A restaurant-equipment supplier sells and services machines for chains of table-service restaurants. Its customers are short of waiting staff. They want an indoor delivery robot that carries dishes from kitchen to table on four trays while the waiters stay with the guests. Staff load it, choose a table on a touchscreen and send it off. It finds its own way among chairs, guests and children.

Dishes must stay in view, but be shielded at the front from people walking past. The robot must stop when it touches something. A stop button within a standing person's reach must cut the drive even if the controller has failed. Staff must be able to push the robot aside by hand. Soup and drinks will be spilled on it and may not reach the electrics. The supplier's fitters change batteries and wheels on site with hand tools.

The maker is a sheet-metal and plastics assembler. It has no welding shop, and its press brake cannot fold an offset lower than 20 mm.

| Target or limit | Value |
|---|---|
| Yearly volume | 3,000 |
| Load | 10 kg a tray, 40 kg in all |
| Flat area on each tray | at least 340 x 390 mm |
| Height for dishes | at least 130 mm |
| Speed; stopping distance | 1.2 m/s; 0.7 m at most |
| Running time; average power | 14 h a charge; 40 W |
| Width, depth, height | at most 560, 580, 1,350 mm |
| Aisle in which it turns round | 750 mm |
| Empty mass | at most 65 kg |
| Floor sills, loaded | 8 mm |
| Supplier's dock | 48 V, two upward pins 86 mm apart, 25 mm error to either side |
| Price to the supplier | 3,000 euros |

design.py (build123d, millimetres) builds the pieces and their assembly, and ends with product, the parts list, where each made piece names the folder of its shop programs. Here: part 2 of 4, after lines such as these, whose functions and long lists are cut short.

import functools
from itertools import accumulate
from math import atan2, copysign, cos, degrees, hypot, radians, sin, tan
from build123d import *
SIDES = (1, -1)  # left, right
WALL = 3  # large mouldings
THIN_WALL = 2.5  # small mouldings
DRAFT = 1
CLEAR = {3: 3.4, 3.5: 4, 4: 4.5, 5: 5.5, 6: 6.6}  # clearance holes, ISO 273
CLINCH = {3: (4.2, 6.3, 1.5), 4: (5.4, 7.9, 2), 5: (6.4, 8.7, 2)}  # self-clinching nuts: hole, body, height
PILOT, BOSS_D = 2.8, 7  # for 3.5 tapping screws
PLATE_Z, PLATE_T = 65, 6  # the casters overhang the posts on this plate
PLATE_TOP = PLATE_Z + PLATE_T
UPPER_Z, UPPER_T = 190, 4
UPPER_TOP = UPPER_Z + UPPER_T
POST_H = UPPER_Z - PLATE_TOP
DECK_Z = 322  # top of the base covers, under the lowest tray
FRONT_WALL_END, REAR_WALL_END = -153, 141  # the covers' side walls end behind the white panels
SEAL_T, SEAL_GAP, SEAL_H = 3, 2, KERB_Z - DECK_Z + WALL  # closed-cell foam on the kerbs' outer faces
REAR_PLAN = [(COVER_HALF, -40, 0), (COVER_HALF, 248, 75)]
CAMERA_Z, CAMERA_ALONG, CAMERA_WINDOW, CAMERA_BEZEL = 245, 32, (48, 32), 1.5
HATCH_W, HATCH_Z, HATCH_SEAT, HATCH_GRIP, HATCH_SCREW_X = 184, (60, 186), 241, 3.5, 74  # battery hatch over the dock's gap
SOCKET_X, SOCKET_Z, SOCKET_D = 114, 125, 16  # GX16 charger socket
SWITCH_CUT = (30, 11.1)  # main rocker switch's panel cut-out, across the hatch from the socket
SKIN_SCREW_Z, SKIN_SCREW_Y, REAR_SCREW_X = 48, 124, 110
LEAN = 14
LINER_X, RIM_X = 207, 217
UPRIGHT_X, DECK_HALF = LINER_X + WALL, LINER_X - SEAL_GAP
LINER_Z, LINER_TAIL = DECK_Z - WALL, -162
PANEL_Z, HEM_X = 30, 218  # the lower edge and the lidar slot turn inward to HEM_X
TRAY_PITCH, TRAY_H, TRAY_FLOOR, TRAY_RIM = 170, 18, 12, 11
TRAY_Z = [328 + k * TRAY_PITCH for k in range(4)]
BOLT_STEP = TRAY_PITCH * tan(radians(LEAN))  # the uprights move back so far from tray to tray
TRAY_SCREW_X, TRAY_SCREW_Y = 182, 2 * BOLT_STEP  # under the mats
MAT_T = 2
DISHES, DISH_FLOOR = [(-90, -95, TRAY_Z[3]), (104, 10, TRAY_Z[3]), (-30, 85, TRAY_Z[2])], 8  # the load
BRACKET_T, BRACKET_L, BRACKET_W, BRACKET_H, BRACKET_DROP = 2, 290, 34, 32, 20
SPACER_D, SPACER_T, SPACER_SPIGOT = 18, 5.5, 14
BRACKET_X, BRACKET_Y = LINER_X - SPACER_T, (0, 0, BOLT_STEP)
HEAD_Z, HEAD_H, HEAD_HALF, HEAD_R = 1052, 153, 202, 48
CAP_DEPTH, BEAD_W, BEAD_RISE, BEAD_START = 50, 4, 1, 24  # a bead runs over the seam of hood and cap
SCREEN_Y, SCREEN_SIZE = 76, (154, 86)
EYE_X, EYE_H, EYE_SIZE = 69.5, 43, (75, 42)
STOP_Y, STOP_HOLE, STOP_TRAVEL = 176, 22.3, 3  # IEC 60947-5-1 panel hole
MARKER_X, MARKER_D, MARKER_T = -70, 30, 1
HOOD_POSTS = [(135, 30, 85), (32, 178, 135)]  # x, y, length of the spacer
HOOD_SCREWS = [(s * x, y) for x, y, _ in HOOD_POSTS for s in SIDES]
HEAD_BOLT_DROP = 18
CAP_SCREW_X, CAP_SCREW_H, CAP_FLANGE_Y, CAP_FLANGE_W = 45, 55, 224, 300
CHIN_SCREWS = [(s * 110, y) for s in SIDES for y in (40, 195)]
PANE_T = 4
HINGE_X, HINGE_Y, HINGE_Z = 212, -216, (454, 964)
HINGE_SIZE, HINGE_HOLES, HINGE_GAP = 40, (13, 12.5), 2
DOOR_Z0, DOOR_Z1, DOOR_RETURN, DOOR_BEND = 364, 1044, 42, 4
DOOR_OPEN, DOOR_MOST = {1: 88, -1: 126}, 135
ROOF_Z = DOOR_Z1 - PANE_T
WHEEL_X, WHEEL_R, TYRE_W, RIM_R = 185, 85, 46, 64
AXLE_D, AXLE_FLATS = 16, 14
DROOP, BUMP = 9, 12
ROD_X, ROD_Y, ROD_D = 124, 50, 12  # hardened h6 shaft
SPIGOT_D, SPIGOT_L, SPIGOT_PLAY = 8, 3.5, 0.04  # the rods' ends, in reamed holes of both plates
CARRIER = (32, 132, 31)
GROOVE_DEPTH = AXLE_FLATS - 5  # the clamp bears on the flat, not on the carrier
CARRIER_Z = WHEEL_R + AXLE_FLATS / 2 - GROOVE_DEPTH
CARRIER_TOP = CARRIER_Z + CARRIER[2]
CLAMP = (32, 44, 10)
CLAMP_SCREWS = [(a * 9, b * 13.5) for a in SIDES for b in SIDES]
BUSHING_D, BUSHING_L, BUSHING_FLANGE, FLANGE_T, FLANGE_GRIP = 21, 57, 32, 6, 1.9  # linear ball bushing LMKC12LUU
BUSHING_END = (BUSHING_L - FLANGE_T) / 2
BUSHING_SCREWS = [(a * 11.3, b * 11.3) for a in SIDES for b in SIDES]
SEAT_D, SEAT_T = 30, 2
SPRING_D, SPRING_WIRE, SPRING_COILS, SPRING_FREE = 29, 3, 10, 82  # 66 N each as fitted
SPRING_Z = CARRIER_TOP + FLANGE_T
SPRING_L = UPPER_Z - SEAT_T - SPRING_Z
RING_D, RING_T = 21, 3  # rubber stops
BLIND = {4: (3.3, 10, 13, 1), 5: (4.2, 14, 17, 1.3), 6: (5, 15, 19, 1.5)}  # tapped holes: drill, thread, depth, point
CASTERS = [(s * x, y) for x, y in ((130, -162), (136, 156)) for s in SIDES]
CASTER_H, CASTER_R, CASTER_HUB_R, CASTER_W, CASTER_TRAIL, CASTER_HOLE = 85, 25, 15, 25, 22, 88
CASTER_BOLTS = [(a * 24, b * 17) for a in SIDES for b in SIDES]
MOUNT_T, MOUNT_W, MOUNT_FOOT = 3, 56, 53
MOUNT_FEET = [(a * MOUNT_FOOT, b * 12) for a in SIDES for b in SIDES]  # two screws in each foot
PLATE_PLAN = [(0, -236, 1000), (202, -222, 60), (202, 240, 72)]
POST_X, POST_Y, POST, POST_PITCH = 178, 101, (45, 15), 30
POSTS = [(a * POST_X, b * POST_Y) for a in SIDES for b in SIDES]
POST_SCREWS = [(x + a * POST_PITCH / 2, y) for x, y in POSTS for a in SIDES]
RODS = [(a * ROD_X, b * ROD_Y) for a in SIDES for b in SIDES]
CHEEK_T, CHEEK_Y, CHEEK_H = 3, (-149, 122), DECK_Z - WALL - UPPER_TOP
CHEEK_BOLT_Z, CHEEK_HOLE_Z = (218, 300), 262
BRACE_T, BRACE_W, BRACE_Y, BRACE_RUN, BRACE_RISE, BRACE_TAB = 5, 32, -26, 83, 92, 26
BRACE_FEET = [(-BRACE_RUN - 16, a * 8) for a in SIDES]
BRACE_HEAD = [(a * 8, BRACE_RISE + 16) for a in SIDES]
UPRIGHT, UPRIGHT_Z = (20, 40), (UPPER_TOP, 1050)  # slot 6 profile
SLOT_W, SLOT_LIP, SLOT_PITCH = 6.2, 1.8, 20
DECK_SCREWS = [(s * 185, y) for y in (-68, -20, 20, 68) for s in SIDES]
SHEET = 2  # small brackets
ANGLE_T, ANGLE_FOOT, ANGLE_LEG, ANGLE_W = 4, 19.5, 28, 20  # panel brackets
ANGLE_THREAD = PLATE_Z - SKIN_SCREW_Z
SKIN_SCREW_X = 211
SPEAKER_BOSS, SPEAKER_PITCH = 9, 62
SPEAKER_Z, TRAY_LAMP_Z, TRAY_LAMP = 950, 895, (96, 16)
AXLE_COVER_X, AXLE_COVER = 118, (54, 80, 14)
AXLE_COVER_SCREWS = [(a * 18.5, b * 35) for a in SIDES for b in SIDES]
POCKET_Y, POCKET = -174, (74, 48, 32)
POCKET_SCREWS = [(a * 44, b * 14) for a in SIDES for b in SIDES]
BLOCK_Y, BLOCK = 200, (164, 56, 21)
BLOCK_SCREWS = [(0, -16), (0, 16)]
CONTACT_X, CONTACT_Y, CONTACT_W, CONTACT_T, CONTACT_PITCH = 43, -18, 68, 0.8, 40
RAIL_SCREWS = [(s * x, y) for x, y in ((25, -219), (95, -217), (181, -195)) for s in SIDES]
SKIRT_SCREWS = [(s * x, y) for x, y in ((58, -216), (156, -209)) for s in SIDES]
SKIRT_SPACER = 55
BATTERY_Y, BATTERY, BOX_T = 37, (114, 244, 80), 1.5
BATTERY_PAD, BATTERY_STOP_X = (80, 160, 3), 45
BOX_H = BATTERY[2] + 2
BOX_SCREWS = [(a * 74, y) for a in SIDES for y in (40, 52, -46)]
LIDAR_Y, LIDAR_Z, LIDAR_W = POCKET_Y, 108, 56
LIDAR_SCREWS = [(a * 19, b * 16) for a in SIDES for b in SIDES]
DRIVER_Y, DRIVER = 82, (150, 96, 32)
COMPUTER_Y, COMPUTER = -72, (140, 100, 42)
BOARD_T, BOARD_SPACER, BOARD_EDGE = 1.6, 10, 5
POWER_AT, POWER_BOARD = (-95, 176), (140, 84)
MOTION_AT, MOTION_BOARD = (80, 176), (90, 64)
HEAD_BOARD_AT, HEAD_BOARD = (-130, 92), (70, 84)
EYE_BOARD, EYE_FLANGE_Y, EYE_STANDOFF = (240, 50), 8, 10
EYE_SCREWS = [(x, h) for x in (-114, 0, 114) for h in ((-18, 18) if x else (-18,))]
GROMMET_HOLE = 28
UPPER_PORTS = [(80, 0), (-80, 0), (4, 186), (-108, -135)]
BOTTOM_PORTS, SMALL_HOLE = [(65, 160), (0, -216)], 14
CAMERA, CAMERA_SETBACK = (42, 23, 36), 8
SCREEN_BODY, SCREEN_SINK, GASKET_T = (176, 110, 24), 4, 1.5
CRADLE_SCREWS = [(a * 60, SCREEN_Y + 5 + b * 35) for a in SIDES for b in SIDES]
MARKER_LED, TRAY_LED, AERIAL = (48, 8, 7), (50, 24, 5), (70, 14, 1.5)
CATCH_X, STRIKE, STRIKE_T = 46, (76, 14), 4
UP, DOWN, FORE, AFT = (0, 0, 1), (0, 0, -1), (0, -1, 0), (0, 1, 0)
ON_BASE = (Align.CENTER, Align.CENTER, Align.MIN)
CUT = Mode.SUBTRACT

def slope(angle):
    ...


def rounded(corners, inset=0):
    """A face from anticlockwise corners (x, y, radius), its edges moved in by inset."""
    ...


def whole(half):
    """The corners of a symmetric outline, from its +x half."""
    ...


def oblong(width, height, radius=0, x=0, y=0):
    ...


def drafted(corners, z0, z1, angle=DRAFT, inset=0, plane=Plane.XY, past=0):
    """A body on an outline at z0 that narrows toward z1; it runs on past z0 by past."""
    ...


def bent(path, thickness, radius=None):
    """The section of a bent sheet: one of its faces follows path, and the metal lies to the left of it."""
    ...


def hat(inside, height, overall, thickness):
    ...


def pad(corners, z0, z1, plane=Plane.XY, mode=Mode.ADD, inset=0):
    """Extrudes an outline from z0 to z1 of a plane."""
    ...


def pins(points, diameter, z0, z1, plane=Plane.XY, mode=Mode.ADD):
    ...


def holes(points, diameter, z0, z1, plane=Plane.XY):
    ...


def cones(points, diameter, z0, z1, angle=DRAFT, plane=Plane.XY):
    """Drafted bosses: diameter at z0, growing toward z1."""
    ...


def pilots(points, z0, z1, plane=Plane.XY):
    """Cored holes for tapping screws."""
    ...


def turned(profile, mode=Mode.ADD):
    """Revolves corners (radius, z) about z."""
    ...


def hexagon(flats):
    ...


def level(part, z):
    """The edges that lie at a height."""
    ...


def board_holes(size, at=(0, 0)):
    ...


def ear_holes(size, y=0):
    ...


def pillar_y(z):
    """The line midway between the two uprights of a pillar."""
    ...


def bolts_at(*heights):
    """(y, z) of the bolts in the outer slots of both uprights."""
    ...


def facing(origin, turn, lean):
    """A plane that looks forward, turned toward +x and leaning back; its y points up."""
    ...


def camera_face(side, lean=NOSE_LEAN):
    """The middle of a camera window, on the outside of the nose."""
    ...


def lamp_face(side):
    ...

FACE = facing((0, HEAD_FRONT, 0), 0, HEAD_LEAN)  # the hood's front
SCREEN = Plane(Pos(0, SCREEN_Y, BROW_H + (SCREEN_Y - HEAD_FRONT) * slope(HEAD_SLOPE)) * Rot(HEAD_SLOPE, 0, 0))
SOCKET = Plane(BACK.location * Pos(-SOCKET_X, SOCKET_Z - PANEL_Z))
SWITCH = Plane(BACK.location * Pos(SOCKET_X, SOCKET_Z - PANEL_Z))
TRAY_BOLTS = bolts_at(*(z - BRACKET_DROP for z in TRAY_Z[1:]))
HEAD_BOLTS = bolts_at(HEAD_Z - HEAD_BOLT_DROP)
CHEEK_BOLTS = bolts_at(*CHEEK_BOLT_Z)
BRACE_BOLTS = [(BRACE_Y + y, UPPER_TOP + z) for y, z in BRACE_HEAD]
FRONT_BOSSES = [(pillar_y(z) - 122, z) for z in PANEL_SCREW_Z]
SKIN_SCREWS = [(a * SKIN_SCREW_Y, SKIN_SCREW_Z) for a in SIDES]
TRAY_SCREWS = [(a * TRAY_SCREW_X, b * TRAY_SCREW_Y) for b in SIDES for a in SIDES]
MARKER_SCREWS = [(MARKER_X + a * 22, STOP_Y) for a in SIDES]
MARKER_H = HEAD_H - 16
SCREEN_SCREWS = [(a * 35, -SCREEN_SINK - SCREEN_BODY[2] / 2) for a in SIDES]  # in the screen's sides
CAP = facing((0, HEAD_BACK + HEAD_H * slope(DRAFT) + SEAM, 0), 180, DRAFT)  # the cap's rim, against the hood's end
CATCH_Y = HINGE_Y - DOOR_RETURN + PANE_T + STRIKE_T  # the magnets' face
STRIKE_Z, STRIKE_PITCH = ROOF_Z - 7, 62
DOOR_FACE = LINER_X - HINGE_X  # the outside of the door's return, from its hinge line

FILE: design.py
def make_marker_pane():
    with BuildPart() as pane:
        pins([(0, 0)], MARKER_D, 0, MARKER_T)
    return pane.part


def make_tray_lamp_pane():
    with BuildPart() as pane:
        pad(oblong(*TRAY_LAMP, TRAY_LAMP[1] / 2), 0, WALL, inset=0.1)
    return pane.part


# ---------------------------------------------------------------- chassis

MOUNT_SCREWS = [(x + a, y + b) for x, y in CASTERS for a, b in MOUNT_FEET]
COVER_SCREWS = [(s * AXLE_COVER_X + x, y) for s in SIDES for x, y in AXLE_COVER_SCREWS]
REAR_ANGLE_Y = REAR_PLAN[1][1] - WALL - (PLATE_Z - 2 * ANGLE_T - PANEL_Z) * slope(DRAFT)
ANGLES = [Pos(s * SKIN_SCREW_X, y, PLATE_Z) * Rot(0, 0, 90 - 90 * s) for s in SIDES for y, _ in SKIN_SCREWS]
ANGLES += [Pos(s * REAR_SCREW_X, REAR_ANGLE_Y, PLATE_Z) * Rot(0, 0, 90) for s in SIDES]
STANDING_ANGLES = [Pos(s * BATTERY_STOP_X, BATTERY_Y + (BATTERY[1] + 1) / 2, PLATE_TOP) * Rot(180, 0, 90) for s in SIDES]
STANDING_ANGLES += [Pos(s * HATCH_SCREW_X, HATCH_SEAT, PLATE_TOP) * Rot(180, 0, -90) for s in SIDES]
HANGING_ANGLES = [Pos(s * HATCH_SCREW_X, HATCH_SEAT, UPPER_Z) * Rot(0, 0, 90) for s in SIDES]
BRACES = [Pos(s * LINER_X, BRACE_Y, UPPER_TOP) * Rot(0, 0, 90 - 90 * s) for s in SIDES]
CAMERAS = [camera_face(s, 0).location for s in SIDES]
CAMERA_BACK = -CAMERA_SETBACK - CAMERA[1]
CAMERA_FEET = [(a * 8, CAMERA_BACK + 14) for a in SIDES]
CAMERA_SCREWS = [(a * 10, 0) for a in SIDES]
BOARD_SCREWS = board_holes(POWER_BOARD, POWER_AT) + board_holes(MOTION_BOARD, MOTION_AT)
UNIT_SCREWS = ear_holes(DRIVER, DRIVER_Y) + ear_holes(COMPUTER, COMPUTER_Y)
CONTACT_SCREWS = [(s * CONTACT_X + a * CONTACT_PITCH / 2, CONTACT_Y) for s in SIDES for a in SIDES]


def shifted(points, x=0, y=0):
    return [(px + x, py + y) for px, py in points]


def plan_of(places):
    return [(place.position.X, place.position.Y) for place in places]


def angle_feet(angles):
    return plan_of(place * Pos(-ANGLE_FOOT, 0) for place in angles)


BRACE_SCREWS = plan_of(place * Pos(x, y) for place in BRACES for x, y in BRACE_FEET)
CAMERA_FOOT_SCREWS = plan_of(place * Pos(x, 0, z) for place in CAMERAS for x, z in CAMERA_FEET)


def tapped_hole(d):
    """A countersunk blind hole that runs up from z = 0."""
    drill, thread, depth, tip = BLIND[d]
    return lathe_part([(0, 0), (d / 2 + 0.4, 0), (d / 2, 0.4), (d / 2, thread), (drill / 2, thread), (drill / 2, depth), (0, depth + tip)])


def tapped_ends(d, points, z0, z1):
    """Blind holes in both ends of a bar."""
    hole = tapped_hole(d)
    add([end * hole for x, y in points for end in (Pos(x, y, z0), Pos(x, y, z1) * Rot(180, 0, 0))], mode=CUT)


def make_bottom_plate():
    notch = [(ROD_X - 20, 26, 3), (143, 26, 3), (143, 72, 8), (160, WHEEL_R + 6, 10), (230, WHEEL_R + 6, 0)]
    with BuildPart() as plate:
        pad(whole(PLATE_PLAN), 0, PLATE_T)
        for s in SIDES:
            pad([(s * x, -y, r) for x, y, r in notch] + [(s * x, y, r) for x, y, r in notch[::-1]], 0, PLATE_T, mode=CUT)
        pad(oblong(*POCKET[:2], 6, 0, POCKET_Y), 0, PLATE_T, mode=CUT, inset=-0.5)
        holes(CASTERS, CASTER_HOLE, 0, PLATE_T)
        holes(BOTTOM_PORTS, SMALL_HOLE, 0, PLATE_T)
        holes(POST_SCREWS, CLEAR[6], 0, PLATE_T)
        holes(RODS, SPIGOT_D, 0, PLATE_T)
        holes(MOUNT_SCREWS + BOX_SCREWS, CLEAR[5], 0, PLATE_T)
        holes(SKIRT_SCREWS, CLEAR[4], 0, PLATE_T)
        holes(RAIL_SCREWS + angle_feet(ANGLES + STANDING_ANGLES) + shifted(BLOCK_SCREWS, y=BLOCK_Y), 4, 0, PLATE_T)
        holes(COVER_SCREWS + shifted(POCKET_SCREWS, y=POCKET_Y), 3, 0, PLATE_T)
    return plate.part


def make_upper_plate():
    with BuildPart() as plate:
        pad(whole(PLATE_PLAN), 0, UPPER_T, inset=3)
        pad(oblong(2 * (UPRIGHT_X + UPRIGHT[0]), CHEEK_Y[1] - CHEEK_Y[0], 10, 0, sum(CHEEK_Y) / 2), 0, UPPER_T)
        holes(UPPER_PORTS, GROMMET_HOLE, 0, UPPER_T)
        holes(POST_SCREWS, CLEAR[6], 0, UPPER_T)
        holes(RODS, SPIGOT_D, 0, UPPER_T)
        holes(UNIT_SCREWS + CAMERA_FOOT_SCREWS + BRACE_SCREWS + angle_feet(HANGING_ANGLES), 4, 0, UPPER_T)
        holes(BOARD_SCREWS, 3, 0, UPPER_T)
    return plate.part


def make_post():
    with BuildPart() as post:
        Box(*POST, POST_H, align=ON_BASE)
        tapped_ends(6, [(a * POST_PITCH / 2, 0) for a in SIDES], 0, POST_H)
    return post.part


@functools.cache
def make_left_cheek():
    """Stands on the posts; carries two uprights, the base covers and the lowest tray."""
    feet = [p for p in POST_SCREWS if p[0] > 0]
    with BuildPart() as cheek:
        pad(bent([(150, 0), (UPRIGHT_X, 0), (UPRIGHT_X, CHEEK_H), (170, CHEEK_H)], CHEEK_T), -CHEEK_Y[1], -CHEEK_Y[0], Plane.XZ)
        pad([(-200, 8), (CHEEK_Y[0], 8), (-116, CHEEK_H - 12), (-116, CHEEK_H), (-200, CHEEK_H)], 0, UPRIGHT_X, Plane.YZ, CUT)
        holes(feet, CLEAR[6], 0, CHEEK_T)
        holes([p for p in feet if p[0] > POST_X], 10, CHEEK_H - CHEEK_T, CHEEK_H)  # for the screwdriver
        holes([p for p in DECK_SCREWS + TRAY_SCREWS if p[0] > 0], CLINCH[4][0], CHEEK_H - CHEEK_T, CHEEK_H)
        holes(shifted(CHEEK_BOLTS, y=-UPPER_TOP), CLEAR[5], LINER_X, UPRIGHT_X, Plane.YZ)
        holes(shifted(BRACE_BOLTS, y=-UPPER_TOP), CLINCH[4][0], LINER_X, UPRIGHT_X, Plane.YZ)
        holes([(pillar_y(CHEEK_HOLE_Z), CHEEK_HOLE_Z - UPPER_TOP)], GROMMET_HOLE, LINER_X, UPRIGHT_X, Plane.YZ)
    return cheek.part


def make_right_cheek():
    with BuildPart() as cheek:
        mirror(make_left_cheek(), Plane.YZ)
    return cheek.part


def make_knee_brace():
    """Props a cheek against a sideways push on the pillars."""
    with BuildPart() as brace:
        pad(bent([(-BRACE_RUN - BRACE_TAB, 0), (-BRACE_RUN, 0), (0, BRACE_RISE), (0, BRACE_RISE + BRACE_TAB)], BRACE_T), -BRACE_W / 2, BRACE_W / 2,
            Plane.XZ)
        holes(BRACE_FEET, CLEAR[4], 0, BRACE_T)
        holes(BRACE_HEAD, CLEAR[4], -BRACE_T, 0, Plane.YZ)
    return brace.part


def make_caster_mount():
    rise = CASTER_H - PLATE_TOP
    with BuildPart() as mount:
        pad(hat(72, rise, 2 * MOUNT_FOOT + 18, MOUNT_T), -MOUNT_W / 2, MOUNT_W / 2, Plane.XZ)
        holes(CASTER_BOLTS + MOUNT_FEET, CLINCH[5][0], 0, rise + MOUNT_T)
    return mount.part


def make_panel_bracket():
    with BuildPart() as bracket:
        pad(bent([(0, -ANGLE_LEG), (0, 0), (-ANGLE_LEG, 0)], ANGLE_T), -ANGLE_W / 2, ANGLE_W / 2, Plane.XZ)
        holes([(-ANGLE_FOOT, 0)], CLEAR[4], -ANGLE_T, 0)
        holes([(0, -ANGLE_THREAD)], 4, -ANGLE_T, 0, Plane.YZ)
    return bracket.part


def make_battery_box():
    """Open at the back, where the pack slides in."""
    front = -(BATTERY[1] + 1) / 2
    with BuildPart() as box:
        pad(hat(BATTERY[0] + 2, BOX_H, 168, BOX_T), -88, 112, Plane.XZ)  # ends short of the rear caster mounts
        pad(bent([(front, BOX_H - 22), (front, BOX_H), (0, BOX_H)], BOX_T), -45, 45, Plane.YZ)
        holes(shifted(BOX_SCREWS, y=-BATTERY_Y), CLINCH[5][0], 0, BOX_T)
    return box.part


def make_battery_pad():
    """Foam, squeezed to two thirds between box and pack."""
    return slab(*BATTERY_PAD)


def make_camera_bracket():
    """Drawn about the middle of the camera's window, y upward."""
    foot, back = UPPER_TOP - CAMERA_Z, CAMERA_BACK - SHEET
    with BuildPart() as bracket:
        pad(bent([(foot, back + 24), (foot, back), (8, back)], SHEET), -16, 16, Plane.YZ)
        holes(CAMERA_SCREWS, CLEAR[3], back, CAMERA_BACK)
        holes(CAMERA_FEET, CLEAR[4], -foot - SHEET, -foot, Plane.XZ)
    return bracket.part


def axle_cover_body(inset=0):
    return drafted(oblong(AXLE_COVER[0], 56, 4), -THIN_WALL, inset - AXLE_COVER[2], 2, inset + 0.2, past=THIN_WALL + 1 if inset else 1)


def make_axle_cover():
    with BuildPart() as cover:
        pad(oblong(*AXLE_COVER[:2], 4), -THIN_WALL, 0)
        add(axle_cover_body())
        add(axle_cover_body(THIN_WALL), mode=CUT)
        holes(AXLE_COVER_SCREWS, CLEAR[3], -THIN_WALL, 0)
    return cover.part


def pocket_body(inset=0):
    return drafted(oblong(*POCKET[:2], 6), 0, POCKET[2] - inset, inset=inset, past=THIN_WALL + 1 if inset else 0)


def make_pocket():
    """The lidar's pedestal."""
    top = LIDAR_Z - PLATE_Z
    with BuildPart() as pocket:
        pad(whole([(50, -29, 4), (50, 21, 4), (41, 21, 2), (41, 29, 4), (17, 29, 2), (17, 44, 3)]), -THIN_WALL, 0)
        add([pocket_body(), *cones(LIDAR_SCREWS, BOSS_D + 1, top, POCKET[2])])
        add([pocket_body(THIN_WALL), *cones(LIDAR_SCREWS, CLEAR[3], top, POCKET[2] - WALL, 0.6)], mode=CUT)
        holes(POCKET_SCREWS, CLEAR[3], -THIN_WALL, 0)
    return pocket.part


def block_body(inset=0):
    return drafted(oblong(*BLOCK[:2], 5), 0, inset - BLOCK[2], inset=inset, past=bool(inset))


def make_contact_block():
    with BuildPart() as block:
        add(block_body())
        add(block_body(THIN_WALL), mode=CUT)
        add(cones(BLOCK_SCREWS, 9, 0, 1 - BLOCK[2]) + cones(CONTACT_SCREWS, BOSS_D, 11 - BLOCK[2], 1 - BLOCK[2]))
        add(cones(BLOCK_SCREWS, CLEAR[4], -BLOCK[2], 0), mode=CUT)
        pilots(CONTACT_SCREWS, 11 - BLOCK[2], -BLOCK[2])
    return block.part


TAB_Y = -18


def make_dock_contact():
    """A leaf that the dock's pin presses up; its tab takes a 4.8 spade."""
    with BuildPart() as contact:
        pad(bent([(-8, -CONTACT_T), (10, -CONTACT_T), (17, -13), (42, -13), (50, -5)], CONTACT_T, 2), -CONTACT_W / 2, CONTACT_W / 2, Plane.YZ)
        pad(oblong(4.8, 12, 1, 0, TAB_Y + 6), -CONTACT_T, 0)
        holes([(a * CONTACT_PITCH / 2, 0) for a in SIDES], CLEAR[3.5], -CONTACT_T, 0)
    return contact.part


# ---------------------------------------------------------------- suspension

BORES = [(0, b * ROD_Y) for b in SIDES]
GROOVE_W, ROD_HOLE = AXLE_D + 0.2, ROD_D + 2
BORE_D, BORE_DEPTH = BUSHING_D + 0.5, BUSHING_END + 0.5  # each bushing finds its rod before its flange is screwed down


def make_carrier():
    below, above = tapped_hole(5), Rot(180, 0, 0) * tapped_hole(4)
    with BuildPart() as carrier:
        Box(*CARRIER, align=ON_BASE)
        holes(BORES, BORE_D, CARRIER[2] - BORE_DEPTH, CARRIER[2])
        chamfer(level(carrier, CARRIER[2]).filter_by(GeomType.CIRCLE), 0.5)
        holes(BORES, ROD_HOLE, 0, CARRIER[2])
        Box(CARRIER[0], GROOVE_W, GROOVE_DEPTH, align=ON_BASE, mode=CUT)
        add([Pos(x, y) * below for x, y in CLAMP_SCREWS], mode=CUT)
        add([Pos(x, y, CARRIER[2]) * above for bore in BORES for x, y in shifted(BUSHING_SCREWS, *bore)], mode=CUT)
    return carrier.part


def make_axle_clamp():
    with BuildPart() as clamp:
        Box(*CLAMP, align=ON_BASE)
        holes(CLAMP_SCREWS, CLEAR[5], 0, CLAMP[2])
    return clamp.part


def make_guide_rod():
    with BuildPart() as rod:
        pins([(0, 0)], SPIGOT_D - SPIGOT_PLAY, -SPIGOT_L, POST_H + SPIGOT_L)
        chamfer(rod.edges().filter_by(GeomType.CIRCLE), 0.5)
        pins([(0, 0)], ROD_D, 0, POST_H)
        chamfer(rod.edges().filter_by(GeomType.CIRCLE).group_by(SortBy.RADIUS)[-1], 0.5)
        tapped_ends(5, [(0, 0)], -SPIGOT_L, POST_H + SPIGOT_L)
    return rod.part


def make_ball_bushing():
    with BuildPart() as bushing:
        pins([(0, 0)], BUSHING_D, -BUSHING_END, FLANGE_T + BUSHING_END)
        chamfer(bushing.edges().filter_by(GeomType.CIRCLE), 0.5)
        pad(oblong(BUSHING_FLANGE, BUSHING_FLANGE, 4), 0, FLANGE_T)
        holes([(0, 0)], ROD_D + 0.05, -BUSHING_L, BUSHING_L)
        holes(BUSHING_SCREWS, CLEAR[4], 0, FLANGE_T)
        holes(BUSHING_SCREWS, 7.5, FLANGE_GRIP, FLANGE_T)
    return bushing.part


def make_spring():
    with BuildPart() as spring:
        pins([(0, 0)], SPRING_D, 0, SPRING_L)
        holes([(0, 0)], SPRING_D - 2 * SPRING_WIRE, 0, SPRING_L)
    return spring.part


GUIDE_L = SPRING_L - BUSHING_END - RING_T - BUMP


def guide_bore(more=0):
    return cones([(0, 0)], ROD_D + 0.3 + more, -GUIDE_L, SEAT_T)[0]


def make_spring_guide():
    """Seats and centres the spring; its nose is the bump stop."""
    with BuildPart() as guide:
        pins([(0, 0)], SEAT_D, 0, SEAT_T)
        add(cones([(0, 0)], 16.5, -GUIDE_L, 0))
        with PolarLocations(0, 2, angular_range=180):
            add(drafted(oblong(SPRING_D - 2 * SPRING_WIRE - 0.6, 1.8), 0, -12))
        add(guide_bore(), mode=CUT)
    return guide.part


def make_stop_ring():
    with BuildPart() as ring:
        pins([(0, 0)], RING_D, 0, RING_T)
        holes([(0, 0)], ROD_D + 0.5, 0, RING_T)
    return ring.part


# ---------------------------------------------------------------- frame above the base

UPRIGHT_L = (UPRIGHT_Z[1] - UPRIGHT_Z[0]) / cos(radians(LEAN))


def upright_section():
    """20 x 40 profile with six 6 mm slots."""
    slot = rounded(whole([(2.8, -6.1, 0.5), (5.5, -3.4, 0.5), (5.5, -SLOT_LIP, 0.5), (SLOT_W / 2, -SLOT_LIP, 0.4), (SLOT_W / 2, 1)]))
    with BuildSketch() as section:
        RectangleRounded(*UPRIGHT, 1.5)
        for s in SIDES:
            add([Pos(0, s * SLOT_PITCH / 2) * Rot(0, 0, turn) * Pos(0, UPRIGHT[0] / 2) * slot for turn in (90, -90, 90 - 90 * s)], mode=CUT)
        with GridLocations(1, SLOT_PITCH, 1, 2):
            Circle(2.1, mode=CUT)
        add(rounded(whole([(2.8, -6.1, 0.5), (6.2, -2.7, 0.5), (8.2, -2.7, 0.5), (8.2, 2.7, 0.5), (6.2, 2.7, 0.5), (2.8, 6.1, 0.5)])), mode=CUT)
    return section.face()


def make_upright():
    section = upright_section()
    with BuildPart() as upright:
        extrude(Pos(0, 0, -10) * section, UPRIGHT_L + 20, dir=UP)
        split(bisect_by=Plane(Rot(LEAN, 0, 0)))
        split(bisect_by=Plane(Pos(0, 0, UPRIGHT_L) * Rot(LEAN, 0, 0)), keep=Keep.BOTTOM)
    return upright.part


def make_bracket_spacer():
    """Carries the bolt's load through the liner and holds the liner to the upright."""
    with BuildPart() as spacer:
        pins([(0, 0)], SPACER_SPIGOT, -WALL, 0)
        chamfer(level(spacer, -WALL), 0.3)
        pins([(0, 0)], SPACER_D, 0, SPACER_T)
        holes([(0, 0)], CLEAR[5], -WALL, SPACER_T)
    return spacer.part


def make_tray_bracket():
    """Its rows of holes serve both sides and all three heights."""
    end, knee = BRACKET_L / 2, 2.5 * BOLT_STEP + 10
    with BuildPart() as bracket:
        pad(bent([(0, -BRACKET_H), (0, 0), (-BRACKET_W, 0)], BRACKET_T), -BRACKET_L / 2, BRACKET_L / 2, Plane.XZ)
        pad(whole([(knee, -BRACKET_H, 10), (end, -12, 6), (end, 1)]), -BRACKET_W, 0, Plane.YZ, Mode.INTERSECT)
        fillet(bracket.edges().filter_by(Axis.Z).group_by(Axis.X)[0], 10)
        holes([((k + 0.5) * BOLT_STEP, -BRACKET_DROP) for k in range(-3, 3)], CLEAR[5], -BRACKET_T, 0, Plane.YZ)
        holes([(TRAY_SCREW_X - BRACKET_X, b * k * BOLT_STEP) for b in SIDES for k in (1, 2, 3)], CLINCH[4][0], -BRACKET_T, 0)
    return bracket.part


def make_crossmember():
    drop, rear = HEAD_BOLT_DROP + 11, CAP_FLANGE_Y - 7
    with BuildPart() as member:
        pad(bent([(BRACKET_X, -drop), (BRACKET_X, 0), (-BRACKET_X, 0), (-BRACKET_X, -drop)], SHEET), -rear, -56, Plane.XZ)
        pad(whole([(185, EYE_FLANGE_Y + 7, 8), (185, rear)]), -SHEET, 0)
        pad(bent([(EYE_FLANGE_Y, EYE_H + 26), (EYE_FLANGE_Y, -SHEET), (60, -SHEET)], SHEET), -122, 122, Plane.YZ)
        pad(bent([(200, -SHEET), (CAP_FLANGE_Y, -SHEET), (CAP_FLANGE_Y - (CAP_SCREW_H + 12) * slope(DRAFT), CAP_SCREW_H + 10)], SHEET),
            -CAP_FLANGE_W / 2, CAP_FLANGE_W / 2, Plane.YZ)
        holes(shifted(HEAD_BOLTS, y=-HEAD_Z), CLEAR[5], -LINER_X, LINER_X, Plane.YZ)
        holes(HOOD_SCREWS, CLEAR[4], -SHEET, 0)
        holes(CHIN_SCREWS + CRADLE_SCREWS, CLINCH[4][0], -SHEET, 0)
        holes(board_holes(HEAD_BOARD, HEAD_BOARD_AT), CLINCH[3][0], -SHEET, 0)
        holes(shifted(EYE_SCREWS, y=EYE_H), CLINCH[3][0], 0, -20, Plane.XZ)
        holes([(s * CAP_SCREW_X, CAP_SCREW_H) for s in SIDES], CLEAR[3.5], 0, CAP_DEPTH, CAP)
    return member.part


def make_screen_cradle():
    half = SCREEN_BODY[0] / 2 + SHEET
    seats = [SCREEN.from_local_coords((0, y, z)) for y, z in SCREEN_SCREWS]
    with BuildPart() as cradle:
        pad(bent([(-half, HEAD_H), (-half, 0), (half, 0), (half, HEAD_H)], SHEET), -SCREEN_Y - 50, 40 - SCREEN_Y, Plane.XZ)
        split(bisect_by=SCREEN.offset(-SCREEN_SINK - 3), keep=Keep.BOTTOM)
        pad(oblong(56, 60, 12, SCREEN_Y + 5, 50), -half, half, Plane.YZ, CUT)
        holes([(p.Y, p.Z) for p in seats], CLEAR[4], -half, half, Plane.YZ)
        holes(CRADLE_SCREWS, CLEAR[4], 0, SHEET)
    return cradle.part


def bare_board(size, screws):
    with BuildPart() as board:
        pad(oblong(*size), 0, BOARD_T)
        holes(screws, 3.2, 0, BOARD_T)
    return board.part


def make_power_board():
    return bare_board(POWER_BOARD, board_holes(POWER_BOARD))


def make_motion_board():
    return bare_board(MOTION_BOARD, board_holes(MOTION_BOARD))


def make_head_board():
    return bare_board(HEAD_BOARD, board_holes(HEAD_BOARD))


def make_eye_board():
    return bare_board(EYE_BOARD, EYE_SCREWS)


# ---------------------------------------------------------------- bought units

def lathe_part(profile):
    with BuildPart() as part:
        turned(profile)
    return part.part


def tube(bore, outside, z0, z1):
    return lathe_part([(bore / 2, z0), (outside / 2, z0), (outside / 2, z1), (bore / 2, z1)])


AXLE_END, AXLE_SHOULDER = ROD_X - 18 - WHEEL_X, ROD_X + CARRIER[0] / 2 - WHEEL_X
HUB_BEARINGS = (-35, 13)  # sealed 6003 ball bearings, 17 x 35 x 10, each drawn as two rings


def make_hub_axle():
    with BuildPart() as axle:
        pins([(0, 0)], AXLE_D, AXLE_END, AXLE_SHOULDER)
        Box(AXLE_D, AXLE_FLATS, 400, mode=Mode.INTERSECT)
        pins([(0, 0)], 17, AXLE_SHOULDER, HUB_BEARINGS[1] + 10)
        pins([(0, 0)], 22, HUB_BEARINGS[0] + 10, HUB_BEARINGS[1])
    return axle.part


def make_hub_stator():  # 27 wound teeth
    with BuildPart() as stator:
        turned([(11, -6), (30, -6), (30, -15), (54, -15), (54, 11), (30, 11), (30, 0), (11, 0)])
        with PolarLocations(47, 27):
            Box(18, 2.5, 40, mode=CUT)
    return stator.part


def make_hub_magnets():
    return tube(109, 116, -15, 11)


def make_hub_encoder():
    return tube(22, 58, -23, -17)


def make_hub_shell():
    inner, outer = HUB_BEARINGS
    edge = TYRE_W / 2
    with BuildPart() as shell:
        turned([(15, inner - 3), (42, inner - 3), (54, -edge - 4), (RIM_R + 2, -edge - 2), (RIM_R + 2, -edge), (RIM_R, -edge),
                (RIM_R, edge), (RIM_R + 2, edge), (RIM_R + 2, edge + 1.5), (48, edge + 1.5), (34, edge + 8), (0, edge + 8), (0, outer + 14),
                (15, outer + 14),
                (15, outer + 10), (17.5, outer + 10), (17.5, outer), (22, outer), (26, 20), (58, 20), (58, -21), (54, -21),
                (48, inner + 10), (17.5, inner + 10), (17.5, inner), (15, inner)])
        with Locations((0, 0, edge + 1.5)), PolarLocations(53, 6):
            Cylinder(3, 3, mode=CUT)
    return shell.part


TREAD_PITCHES, TREAD_DEPTH, TREAD_GROOVE = 15, 1.5, 1.4


def tread_grooves():
    """One pitch of the tread: a pair of rings, then a pair of dashes, with a groove that steps round them and sipes in each shoulder."""
    rings, dashes = (Plane(Rot(0, 0, turn) * Plane.YZ.location) for turn in (0, 180 / TREAD_PITCHES))
    depth = WHEEL_R - TREAD_DEPTH, WHEEL_R + 1
    with BuildPart() as grooves:
        for s in SIDES:
            pad(oblong(15, 9, 4, 0, s * 6.5), *depth, rings)
            pad(oblong(15, 9, 4, 0, s * 6.5), *depth, rings, CUT, TREAD_GROOVE)
            pad(oblong(15, TREAD_GROOVE, 0, 0, s * 3.5), *depth, dashes)
            pad(bent([(-s * 11.5, s * 8.5), (-s * 6, s * 13.5), (s * 6, s * 13.5), (s * 11.5, s * 8.5)], TREAD_GROOVE), *depth, rings)
            pad(oblong(12, TREAD_GROOVE, 0, 0, s * 9.2), *depth, dashes)
            for k in (-1, 0, 1):
                pad(oblong(TREAD_GROOVE, 8, 0, 4 * k, s * 19), WHEEL_R - 4, WHEEL_R, dashes)
    return grooves.solids()


def make_tyre():
    edge, grooves = TYRE_W / 2, tread_grooves()
    with BuildPart() as tyre:
        turned([(RIM_R, -edge), (WHEEL_R, -edge, 10), (WHEEL_R, edge, 10), (RIM_R, edge)])
        with PolarLocations(RIM_R + 7, 30):
            Cylinder(3, TYRE_W, mode=CUT)
        with PolarLocations(0, TREAD_PITCHES):
            add(grooves, mode=CUT)
    return tyre.part


FORK_Z = CASTER_H - 13


def make_caster_plate():
    with BuildPart() as plate:
        pad(oblong(62, 48, 6), CASTER_H - 2.5, CASTER_H)
        turned([(0, FORK_Z - 3), (8, FORK_Z - 3), (8, FORK_Z - 0.1), (5, FORK_Z - 0.1), (5, FORK_Z + 5), (20, FORK_Z + 5), (20, CASTER_H - 1),
                (0, CASTER_H - 1)])
        holes(CASTER_BOLTS, CLEAR[5], 0, CASTER_H)
    return plate.part


def make_caster_fork():
    inside = CASTER_W / 2 + 0.5
    with BuildPart() as fork:
        pins([(0, 0)], 42, FORK_Z, FORK_Z + 5)
        for s in SIDES:
            pad([(-13, FORK_Z + 1), (CASTER_TRAIL - 5, CASTER_R - 8, 7), (CASTER_TRAIL + 10, CASTER_R - 8, 7), (13, FORK_Z + 1)], s * inside,
                s * (inside + 2.5), Plane.YZ)
            pad(shifted(hexagon(10), CASTER_TRAIL, CASTER_R), s * inside, s * (inside + 6), Plane.YZ)
        pins([(CASTER_TRAIL, CASTER_R)], 8, -inside, inside, Plane.YZ)
        holes([(0, 0)], 10.1, FORK_Z, CASTER_H)
    return fork.part


def make_caster_seal():
    return lathe_part([(20, FORK_Z + 5.5), (23, FORK_Z + 5.5, 1), (23, CASTER_H - 2.5), (20, CASTER_H - 2.5)])


def make_caster_hub():
    edge = CASTER_W / 2
    return lathe_part([(4.05, -edge), (11, -edge), (CASTER_HUB_R, 2 - edge), (CASTER_HUB_R, edge - 2), (11, edge), (4.05, edge)])


def make_caster_wheel():
    edge = CASTER_W / 2
    return lathe_part([(CASTER_HUB_R, 2 - edge), (CASTER_HUB_R + 1, -edge), (CASTER_R, -edge, 6), (CASTER_R, edge, 6), (CASTER_HUB_R + 1, edge),
                       (CASTER_HUB_R, edge - 2)])


def hinge_leaf(way):
    """One leaf of the butt hinge, shut; way 1 is the fixed leaf, with the pin and the stop."""
    half, knuckle = HINGE_SIZE / 2, -2 * DOOR_FACE
    with BuildPart() as leaf:
        pad(oblong(half, HINGE_SIZE, 3, way * half / 2, 0), DOOR_FACE, 0, Plane.YZ)
        pins([(0, 0)], knuckle - 0.4, -half, half)
        if way > 0:
            pad([(0, 0), (9 * sin(radians(DOOR_MOST)), -9 * cos(radians(DOOR_MOST))), (0, 12)], -6, 6)
            holes([(0, 0)], knuckle, -10, 10)
            pins([(0, 0)], 4, -half, half)
        else:
            holes([(0, 0)], knuckle, 10, half)
            holes([(0, 0)], knuckle, -half, -10)
            holes([(0, 0)], 4.04, -half, half)
        holes([(way * HINGE_HOLES[0], a * HINGE_HOLES[1]) for a in SIDES], 4, DOOR_FACE, 0, Plane.YZ)
    return leaf.part


def make_catch():
    with BuildPart() as catch:
        pad(oblong(44, 24, 2, 0, 12), -13, 0)
        holes([(a * 15, 17) for a in SIDES], 3, -9, 0)
    return catch.part


# Sockets of bought units, in the unit's coordinates: plug, mouth, way out, row of pins
PLUGS = {"USB-A": (13, 5.5, 12), "USB-C": (9, 3.4, 6.5), "RJ45": (11.9, 6.9, 13), "XT30": (10.6, 5.6, 6), "XT60": (16, 8.6, 8),
         "MR30": (12.1, 5.9, 6), "U.FL": (2.4, 2.4, 1),
         **{f"JST XH {n}": (2.5 * n + 2.7, 6.1, 5) for n in (2, 3, 4, 6)}, **{f"JST PH {n}": (2 * n + 2.2, 4.9, 4.5) for n in (2, 4, 7)}}
EAST, WEST = (1, 0, 0), (-1, 0, 0)

SOCKETS = {
    "Motor driver": {"left phases": ("MR30", (58, -22, DRIVER[2]), UP, EAST), "left sensors": ("JST PH 7", (34, -22, DRIVER[2]), UP, EAST),
                     "right phases": ("MR30", (-58, -22, DRIVER[2]), UP, WEST), "right sensors": ("JST PH 7", (-34, -22, DRIVER[2]), UP, WEST),
                     "supply": ("XT30", (-55, 22, DRIVER[2]), UP, EAST), "can": ("JST XH 3", (50, 26, DRIVER[2]), UP, EAST),
                     "logic": ("JST PH 4", (-31, 26, DRIVER[2]), UP, EAST)},
    "Computer": {name: (plug, (s * COMPUTER[0] / 2, y, 22), (s, 0, 0), AFT) for name, plug, s, y in (
        ("left camera", "USB-A", 1, -26), ("network", "RJ45", 1, 2), ("serial", "JST XH 4", 1, 28),
        ("right camera", "USB-A", -1, -26), ("lidar", "USB-A", -1, 0), ("supply", "JST XH 2", -1, 28))},
    "Screen": {name: (plug, (x, y, -SCREEN_SINK - SCREEN_BODY[2]), DOWN, EAST) for name, plug, x, y in (
        ("supply", "JST XH 6", -55, 0), ("marker", "JST PH 4", -40, 40), ("aerial", "U.FL", 25, 42), ("network", "RJ45", 52, 25))},
    "Depth camera": {"usb": ("USB-C", (CAMERA[0] / 2, 0, CAMERA_BACK + 11), EAST, AFT)},
    "Marker lamp": {"supply": ("JST PH 2", (0, 0, MARKER_LED[2]), UP, EAST)},
}


def sockets(unit):
    for plug, mouth, way, row in SOCKETS[unit].values():
        pad(oblong(*PLUGS[plug][:2]), -PLUGS[plug][2], 0, Plane(mouth, x_dir=row, z_dir=way), CUT)


def make_battery():
    with BuildPart() as battery:
        Box(*BATTERY, align=ON_BASE)
        fillet(battery.edges(), 4)
    return battery.part


def eared_case(unit, size, fins):
    with BuildPart() as case:
        pad(oblong(*size[:2], 3), 0, size[2])
        pad(oblong(size[0] + 26, size[1], 4), 0, SHEET)
        with Locations((0, 0, size[2])), GridLocations(8, 1, fins, 1):
            Box(5, size[1], 12, mode=CUT)
        holes(ear_holes(size), CLEAR[4], 0, SHEET)
        sockets(unit)
    return case.part


def make_lidar():
    with BuildPart() as lidar:
        pad(oblong(LIDAR_W, LIDAR_W, 6), 0, 22)
        turned([(0, 22), (26, 22), (26, 31), (24, 32), (23, 46), (24, 46), (24, 50, 3), (0, 50)])
        holes(LIDAR_SCREWS, 3, 0, 8)
    return lidar.part


def make_depth_camera():
    with BuildPart() as camera:
        pad(oblong(CAMERA[0], CAMERA[2], 6), CAMERA_BACK, -CAMERA_SETBACK)
        holes([(-12, 0), (0, 0), (12, 0)], 8, -CAMERA_SETBACK - 1, -CAMERA_SETBACK)
        holes(CAMERA_SCREWS, 3, CAMERA_BACK, CAMERA_BACK + 8)
        sockets("Depth camera")
    return camera.part


def make_marker_camera():
    with BuildPart() as camera:
        pad(oblong(54, 26, 3), -SHEET, 0)
        pad(oblong(30, 26, 3), -9, 0)
        turned([(0, 0), (7, 0), (7, 9), (9, 9), (9, 13), (0, 14.5)])
        holes(shifted(MARKER_SCREWS, -MARKER_X, -STOP_Y), CLEAR[3.5], -SHEET, 0)
    return camera.part


def make_screen():
    with BuildPart() as screen:
        pad(oblong(*SCREEN_BODY[:2], 4), -SCREEN_SINK - SCREEN_BODY[2], -SCREEN_SINK)
        for s in SIDES:
            holes(SCREEN_SCREWS, 4, s * SCREEN_BODY[0] / 2, s * (SCREEN_BODY[0] / 2 - 9), Plane.YZ)
        sockets("Screen")
    return screen.part


def make_screen_glass():
    with BuildPart() as glass:
        pad(oblong(*SCREEN_SIZE, 1), -SCREEN_SINK, 0)
    return glass.part


def make_screen_gasket():
    """Foam frame, squeezed to two thirds between screen and hood."""
    with BuildPart() as gasket:
        pad(oblong(*SCREEN_BODY[:2], 4), 0, GASKET_T, inset=1)
        pad(oblong(*SCREEN_SIZE, 1), 0, GASKET_T, mode=CUT, inset=-2)
    return gasket.part


def make_stop_switch():
    return lathe_part([(0, -36), (10, -36), (10, -16), (11, -16), (11, 0), (15, 0), (15, 2), (6.05, 2), (6.05, -2), (8.05, -2),
                       (8.05, -12 - STOP_TRAVEL), (0, -12 - STOP_TRAVEL)])


def make_stop_button():
    return lathe_part([(0, -12), (8, -12), (8, -2), (6, -2), (6, 5.5), (23, 5.5), (23, 10, 3), (0, 11)])


def make_charger_socket():
    return lathe_part([(0, -14), (6, -14), (6, -10), (SOCKET_D / 2, -10), (SOCKET_D / 2, 0), (10, 0), (10, 2), (8, 2), (8, 6), (6.5, 6), (6.5, -4),
                       (0, -4)])


SWITCH_DEPTH, SWITCH_TABS = 28, 10


def make_main_switch():
    wide, high = SWITCH_CUT[0] - 0.2, SWITCH_CUT[1] - 0.3
    with BuildPart() as switch:
        pad(oblong(wide, high, 0.6), 9 - SWITCH_DEPTH, 0)
        pad(oblong(32, 14, 1), 0, 2)
        pad([(-12, 2), (12, 2), (12, 6), (0, 3.5), (-12, 3)], -4.5, 4.5, Plane.XZ)
        pad(whole([(wide / 2 - 0.2, -9), (wide / 2 + 0.6, -WALL - 0.1)]), -2, 2, Plane.XZ)
        for s in SIDES:
            pad(oblong(0.8, 6.3, 0, s * SWITCH_TABS / 2), -SWITCH_DEPTH, 9 - SWITCH_DEPTH)
    return switch.part


def make_speaker():
    with BuildPart() as speaker:
        pad(oblong(40, 50, 8), 0, 14)
        pad(oblong(12, SPEAKER_PITCH + 12, 5), SPEAKER_BOSS, SPEAKER_BOSS + SHEET)
        turned([(0, 0), (18, 0), (6, 5), (0, 3)], CUT)
        holes([(0, a * SPEAKER_PITCH / 2) for a in SIDES], CLEAR[3.5], 0, 14)
    return speaker.part


def slab(width, height, thickness):
    with BuildPart() as part:
        pad(oblong(width, height, 2), 0, thickness)
    return part.part


def make_marker_lamp():
    with BuildPart() as lamp:
        add(slab(*MARKER_LED))
        sockets("Marker lamp")
    return lamp.part


def make_earth_chain():
    """A ring terminal under the bottom plate, and a bead chain."""
    with BuildPart() as chain:
        pad(oblong(18, 10, 4.9, 4, 0), -1, 0)
        pins([(0, -2.5)], 4.6, 9, 42, Plane.YZ)
        pins([(39, 0)], 1, 2 - PLATE_Z, -2)
        with Locations(*((39, 0, 2.2 - PLATE_Z + 4 * k) for k in range(15))):
            Sphere(1.6)
        holes([(0, 0)], CLEAR[5], -1, 0)
    return chain.part


def make_grommet(hole, sheet):
    r, lip = hole / 2, hole * 0.57
    return lathe_part([(r - 2, -1.5, 1), (lip, -1.5, 1), (lip, 0), (r, 0), (r, sheet), (lip, sheet), (lip, sheet + 1.5, 1), (r - 2, sheet + 1.5, 1)])


MOUNT_H = 5


def make_tie_mount():
    """The cable lies along y on its bridge."""
    with BuildPart() as mount:
        pad(oblong(19, 19, 2), 0, 1.5)
        pad(oblong(6, 10), 0, MOUNT_H)
        pad(oblong(6, 6), 1.5, MOUNT_H - 1.5, mode=CUT)
    return mount.part


def make_dinner_plate():
    return lathe_part([(0, 3), (50, 3), (51, 0), (58, 0), (60, 4), (98, 24, 1.5), (96, 28, 1.5), (58, DISH_FLOOR, 30), (0, DISH_FLOOR)])


def make_soup_bowl():
    return lathe_part([(0, 4), (26, 4), (27, 0), (32, 0), (32, 6), (57, 16, 30), (60, 64, 1.5), (56, 64, 1.5), (53, 19, 26), (28, 9, 20), (0, 9)])


# ---------------------------------------------------------------- standard parts

CAP_HEAD = {3: (5.5, 2.5), 4: (7, 3), 5: (8.5, 4), 6: (10, 5)}  # across, key
WASHER, WIDE_WASHER = (4.3, 9, 0.8), (5.3, 15, 2)  # ISO 7089 M4, DIN 7349 M5
BUTTON_HEAD = {3: (5.7, 2), 4: (7.6, 2.5), 5: (9.5, 3)}


@functools.cache
def make_screw(standard):
    kind, size = standard.split()
    d, length = map(float, size.lstrip("M").split("x"))
    shank = [(0, -length), (0.39 * d, -length), (d / 2, 0.11 * d - length), (d / 2, 0)]
    with BuildPart() as screw:
        if kind == "ISO4762":
            across, key = CAP_HEAD[d]
            turned([*shank, (across / 2, 0), (across / 2, 0.9 * d), (0.45 * across, d), (0, d)])
            pad(hexagon(key), 0.45 * d, d, mode=CUT)
        elif kind == "ISO7380":
            across, key = BUTTON_HEAD[d]
            turned([*shank, (across / 2, 0), (across / 2, 0.08 * d), (0.45 * across, 0.22 * d), (0.21 * across, 0.55 * d), (0, 0.55 * d)])
            pad(hexagon(key), 0.22 * d, d, mode=CUT)
        else:
            turned([(0, -length), (0.1 * d, -length), (d / 2, 0.8 * d - length), (d / 2, 0), (0.95 * d, 0), (0.95 * d, 0.48 * d),
                    (0.64 * d, 0.83 * d), (0, 0.83 * d)])
            pad(oblong(d, 0.8), 0.38 * d, d, mode=CUT)
            pad(oblong(0.8, d), 0.38 * d, d, mode=CUT)
    return screw.part


def make_clinch_nut(d):
    hole, body, high = CLINCH[d]
    return lathe_part([(d / 2, -0.9), (hole / 2, -0.9), (hole / 2, 0), (body / 2, 0), (body / 2, high), (d / 2, high)])


def make_nut(d, flats, high):
    with BuildPart() as nut:
        pad(hexagon(flats), 0, high)
        holes([(0, 0)], d, 0, high)
    return nut.part


def make_hex_spacer(d, length):
    """Tapped at z = 0, with a stud at its far end."""
    with BuildPart() as spacer:
        pad(hexagon(CAP_HEAD[d][0]), 0, length)
        pins([(0, 0)], d, length, length + 1.5 * d)
        holes([(0, 0)], d, 0, 2.5 * d)
    return spacer.part


def make_slot_nut():
    with BuildPart() as nut:
        pad(whole([(3.2, -5.2), (5, -3.4), (5, -SLOT_LIP), (2.9, -SLOT_LIP), (2.9, -0.4)]), -6, 6, Plane.XZ)
        with Locations((0, 4.3, -5.1)):  # the spring ball, against the slot's floor
            Sphere(1)
        holes([(0, 0)], 5, -6, 0)
    return nut.part


# ---------------------------------------------------------------- places

HOME, HEAD, FLIP = Location(), Pos(0, 0, HEAD_Z), Rot(180, 0, 0)


def on(points, z, frame=HOME):
    return [frame * Pos(x, y, z) for x, y in points]


def under(points, z, frame=HOME):
    return [place * FLIP for place in on(points, z, frame)]


def flank(points, x, way):
    """At (y, z) on both sides, left first; z of the piece points outward (way 1) or inward (-1), its y upward."""
    return [Plane((s * x, y, z), x_dir=(0, s * way, 0), z_dir=(s * way, 0, 0)).location for s in SIDES for y, z in points]


HUBS = flank([(0, WHEEL_R)], WHEEL_X, 1)
CARRIERS = [(s * ROD_X, 0) for s in SIDES]
DOORS = {s: Pos(s * HINGE_X, HINGE_Y) * Rot(0, 0, s * DOOR_OPEN[s]) for s in SIDES}
FIXED_LEAVES = [Pos(s * HINGE_X, HINGE_Y, z) * Rot(0, 90 - 90 * s, 0) for s in SIDES for z in HINGE_Z]
DOOR_LEAVES = [DOORS[s] * Pos(0, 0, z) * Rot(0, 90 - 90 * s, 0) for s in SIDES for z in HINGE_Z]
STRIKES = [DOORS[s] * Pos(s * (CATCH_X - HINGE_X), PANE_T - DOOR_RETURN, STRIKE_Z) * Rot(-90, 0, 0) for s in SIDES]
EYE_PLANE = HEAD * Pos(0, EYE_FLANGE_Y + SHEET - EYE_STANDOFF, EYE_H) * Rot(90, 0, 0)
CASTER_SCREWS = [p for x, y in CASTERS for p in shifted(CASTER_BOLTS, x, y)]
TRAY_LAMP_AT = [(pillar_y(TRAY_LAMP_Z), TRAY_LAMP_Z)]
CHAIN_SCREW = BOX_SCREWS[3]
PILLAR_TIE_Z = (370, 495, 620, 745, 870, 1005)
BOX_TIES = [(22, y) for y in (-55, 30, 115)]
DECK_TIES = [(138, -145), (-138, -145), (110, 85), (110, 15), (139, 85), (-138, 95), (-138, 14), (139, -72)]


def hinge_bolts(leaves, way, x):
    return [leaf * Pos(x, way * HINGE_HOLES[0], a * HINGE_HOLES[1]) * Rot(0, -90, 0) for leaf in leaves for a in SIDES]


def leaning(places):
    """The same places, turned to lie along the pillar."""
    return [Pos(p.position) * Rot(-LEAN, 0, 0) * Location((0, 0, 0), p.orientation) for p in places]


AT = {
    "Bottom plate": on([(0, 0)], PLATE_Z),
    "Upper plate": on([(0, 0)], UPPER_Z),
    "Post": on(POSTS, PLATE_TOP),
    "Left cheek": on([(0, 0)], UPPER_TOP),
    "Right cheek": on([(0, 0)], UPPER_TOP),
    "Cheek nut": [p for s in SIDES for p in under(DECK_SCREWS + TRAY_SCREWS, DECK_Z - WALL - CHEEK_T) + flank(BRACE_BOLTS, UPRIGHT_X,
            1) if s * p.position.X > 0],
    "Knee brace": BRACES,
    "Caster mount": on(CASTERS, PLATE_TOP),
    "Caster nut": on(CASTER_SCREWS, CASTER_H + MOUNT_T),
    "Mount nut": on(MOUNT_SCREWS, PLATE_TOP + MOUNT_T),
    "Caster plate": on(CASTERS, 0),
    "Caster seal": on(CASTERS, 0),
    "Caster fork": on(CASTERS, 0),
    **{name: [Pos(x, y + CASTER_TRAIL, CASTER_R) * Rot(0, 90, 0) for x, y in CASTERS] for name in ("Caster hub", "Caster wheel")},
    "Panel bracket": ANGLES + STANDING_ANGLES + HANGING_ANGLES,
    "Axle cover": on([(s * AXLE_COVER_X, 0) for s in SIDES], PLATE_Z),
    "Pocket": on([(0, POCKET_Y)], PLATE_Z),
    "Main switch": [SWITCH.location * Rot(0, 0, 90)],
    "Contact block": on([(0, BLOCK_Y)], PLATE_Z),
    "Dock contact": on([(s * CONTACT_X, BLOCK_Y + CONTACT_Y) for s in SIDES], PLATE_Z - BLOCK[2]),
    "Earth chain": on([CHAIN_SCREW], PLATE_Z),
    "Small grommet": on(BOTTOM_PORTS, PLATE_Z),
    "Plate grommet": on(UPPER_PORTS, UPPER_Z),
    "Cheek grommet": flank([(pillar_y(CHEEK_HOLE_Z), CHEEK_HOLE_Z)], LINER_X, 1),
    **{name: HUBS for name in ("Hub axle", "Hub stator", "Hub encoder", "Hub shell", "Hub magnets", "Tyre")},
    **{name: [hub * Pos(0, 0, z) for hub in HUBS for z in HUB_BEARINGS] for name in ("Hub inner ring", "Hub outer ring")},
    "Carrier": on(CARRIERS, CARRIER_Z),
    "Axle clamp": on(CARRIERS, WHEEL_R - AXLE_FLATS / 2 - CLAMP[2]),
    "Guide rod": on(RODS, PLATE_TOP),
    "Rod washer": under(RODS, PLATE_Z) + on(RODS, UPPER_TOP),
    "Ball bushing": on(RODS, CARRIER_TOP),
    "Spring": on(RODS, SPRING_Z),
    "Spring guide": on(RODS, UPPER_Z - SEAT_T),
    "Stop ring": on(RODS, PLATE_TOP) + on(RODS, SPRING_Z + BUSHING_END),
    "Battery": on([(0, BATTERY_Y)], PLATE_TOP),
    "Battery box": on([(0, BATTERY_Y)], PLATE_TOP),
    "Battery pad": under([(0, BATTERY_Y)], PLATE_TOP + BOX_H),
    "Box nut": on(BOX_SCREWS, PLATE_TOP + BOX_T),
    "Lidar": on([(0, LIDAR_Y)], LIDAR_Z),
    "Motor driver": on([(0, DRIVER_Y)], UPPER_TOP),
    "Computer": on([(0, COMPUTER_Y)], UPPER_TOP),
    "Board spacer": under(BOARD_SCREWS, UPPER_TOP + BOARD_SPACER),
    "Power board": on([POWER_AT], UPPER_TOP + BOARD_SPACER),
    "Motion board": on([MOTION_AT], UPPER_TOP + BOARD_SPACER),
    "Camera bracket": CAMERAS,
    "Depth camera": [CAMERAS[0], CAMERAS[1] * Rot(0, 0, 180)],
    "Box tie mount": on(BOX_TIES, PLATE_TOP + BOX_H + BOX_T),
    "Deck tie mount": on(DECK_TIES, UPPER_TOP) + [Pos(x, y, UPPER_Z) * Rot(180, 0, 90) for x, y in ((52, 184), (-58, 172))],
    "Motor tie mount": under([(s * 82, -48) for s in SIDES], UPPER_Z),
    "Pillar tie mount": leaning(flank([(pillar_y(z), z) for z in PILLAR_TIE_Z], UPRIGHT_X, 1)),
    "Head tie mount": [HEAD * Pos(x, y) * Rot(0, 0, 90) for x, y in ((135, 160), (50, 202), (-75, 202), (-55, 160), (-65, 24))],
    **{name: [HOME] for name in ("Bumper", "Skirt", "Front cover", "Rear cover", "Hatch", "Left liner", "Right liner", "Left panel", "Right panel")},
    **{name: [HOME] for name in ("Bumper rail", "Ribbon switch")},
    "Seam seal": [facing((0, -SEAL_GAP / 2, LINER_Z), 180, DRAFT).location],
    "Liner seal": [facing((s * DECK_HALF, (FRONT_WALL_END + REAR_WALL_END) / 2, LINER_Z), s * 90, DRAFT).location for s in SIDES],
    "Skirt insert": under(SKIRT_SCREWS, PLATE_TOP + SKIRT_SPACER),
    "Skirt spacer": on(SKIRT_SCREWS, PLATE_TOP),
    "Camera pane": [camera_face(s).offset(-WALL - SHEET).location for s in SIDES],
    "Lamp lens": [lamp_face(s).location for s in SIDES],
    "Marker lamp": [lamp_face(s).location * FLIP for s in SIDES],
    "Charger socket": [SOCKET.location],
    "Socket nut": under([(0, 0)], -WALL, SOCKET.location),
    "Upright": [Pos(s * (UPRIGHT_X + UPRIGHT[0] / 2), y - a * SLOT_PITCH / 2 / cos(radians(LEAN)), z) * Rot(-LEAN, 0, 0) for s in SIDES
                for a, (y, z) in zip(SIDES, bolts_at(UPRIGHT_Z[0]))],
    "Slot nut": leaning(flank(CHEEK_BOLTS + TRAY_BOLTS + HEAD_BOLTS, UPRIGHT_X, -1)),
    "Bracket spacer": flank(TRAY_BOLTS + HEAD_BOLTS, LINER_X, -1),
    "Speaker": flank([(pillar_y(SPEAKER_Z), SPEAKER_Z)], UPRIGHT_X, 1),
    "Tray lamp pane": flank(TRAY_LAMP_AT, LINER_X, 1),
    "Tray lamp": flank(TRAY_LAMP_AT, UPRIGHT_X, 1),
    "Tray bracket": [Pos(s * BRACKET_X, y, z) * Rot(0, 0, 90 - 90 * s) for s in SIDES for y, z in zip(BRACKET_Y, TRAY_Z[1:])],
    "Tray nut": [Pos(s * TRAY_SCREW_X, b * TRAY_SCREW_Y, z - BRACKET_T) * FLIP for s in SIDES for z in TRAY_Z[1:] for b in SIDES],
    "Tray": [Pos(0, 0, z) for z in TRAY_Z],
    "Mat": [Pos(0, 0, z + TRAY_FLOOR) for z in TRAY_Z],
    "Dinner plate": [Pos(x, y, z + TRAY_FLOOR + MAT_T) for x, y, z in DISHES],
    "Soup bowl": [Pos(x, y, z + TRAY_FLOOR + MAT_T + DISH_FLOOR) for x, y, z in DISHES[:2]],
    **{name: [HEAD] for name in ("Crossmember", "Screen cradle", "Hood", "Chin")},
    "Head nut": on(CHIN_SCREWS, 0, HEAD) + under(CRADLE_SCREWS, -SHEET, HEAD),
    "Standoff": on(board_holes(HEAD_BOARD, HEAD_BOARD_AT), -SHEET, HEAD) + on(EYE_SCREWS, -EYE_STANDOFF, EYE_PLANE),
    "Head board": on([HEAD_BOARD_AT], EYE_STANDOFF - SHEET, HEAD),
    "Eye board": [EYE_PLANE],
    "Screen": [HEAD * SCREEN.location],
    "Screen glass": [HEAD * SCREEN.location],
    "Screen gasket": on([(0, 0)], -SCREEN_SINK, HEAD * SCREEN.location),
    "Head cap": [HEAD * CAP.location],
    "Aerial": under([(0, 82)], CAP_DEPTH - WALL, HEAD * CAP.location),
    "Visor": [HEAD * FACE.location],
    "Eye": on([(s * EYE_X, EYE_H) for s in SIDES], 0, HEAD * FACE.location),
    "Hood insert": [HEAD * Pos(s * x, y, z) * FLIP for x, y, z in HOOD_POSTS for s in SIDES],
    "Front hood spacer": on(HOOD_SCREWS[:2], 0, HEAD),
    "Rear hood spacer": on(HOOD_SCREWS[2:], 0, HEAD),
    "Stop switch": on([(0, STOP_Y)], HEAD_H, HEAD),
    "Stop button": on([(0, STOP_Y)], HEAD_H, HEAD),
    "Stop nut": under([(0, STOP_Y)], HEAD_H - WALL, HEAD),
    "Marker camera": on([(MARKER_X, STOP_Y)], MARKER_H, HEAD),
    "Marker pane": on([(MARKER_X, STOP_Y)], HEAD_H - MARKER_T, HEAD),
    "Side pane": [Plane.YZ.offset(x).location for x in (LINER_X - PANE_T, -LINER_X)],
    "Nylon washer": flank(FRONT_BOSSES, LINER_X - PANE_T, -1),
    "Roof": on([(0, 0)], ROOF_Z),
    "Catch": on([(s * CATCH_X, CATCH_Y) for s in SIDES], ROOF_Z),
    "Left door": [DOORS[1]],
    "Right door": [DOORS[-1]],
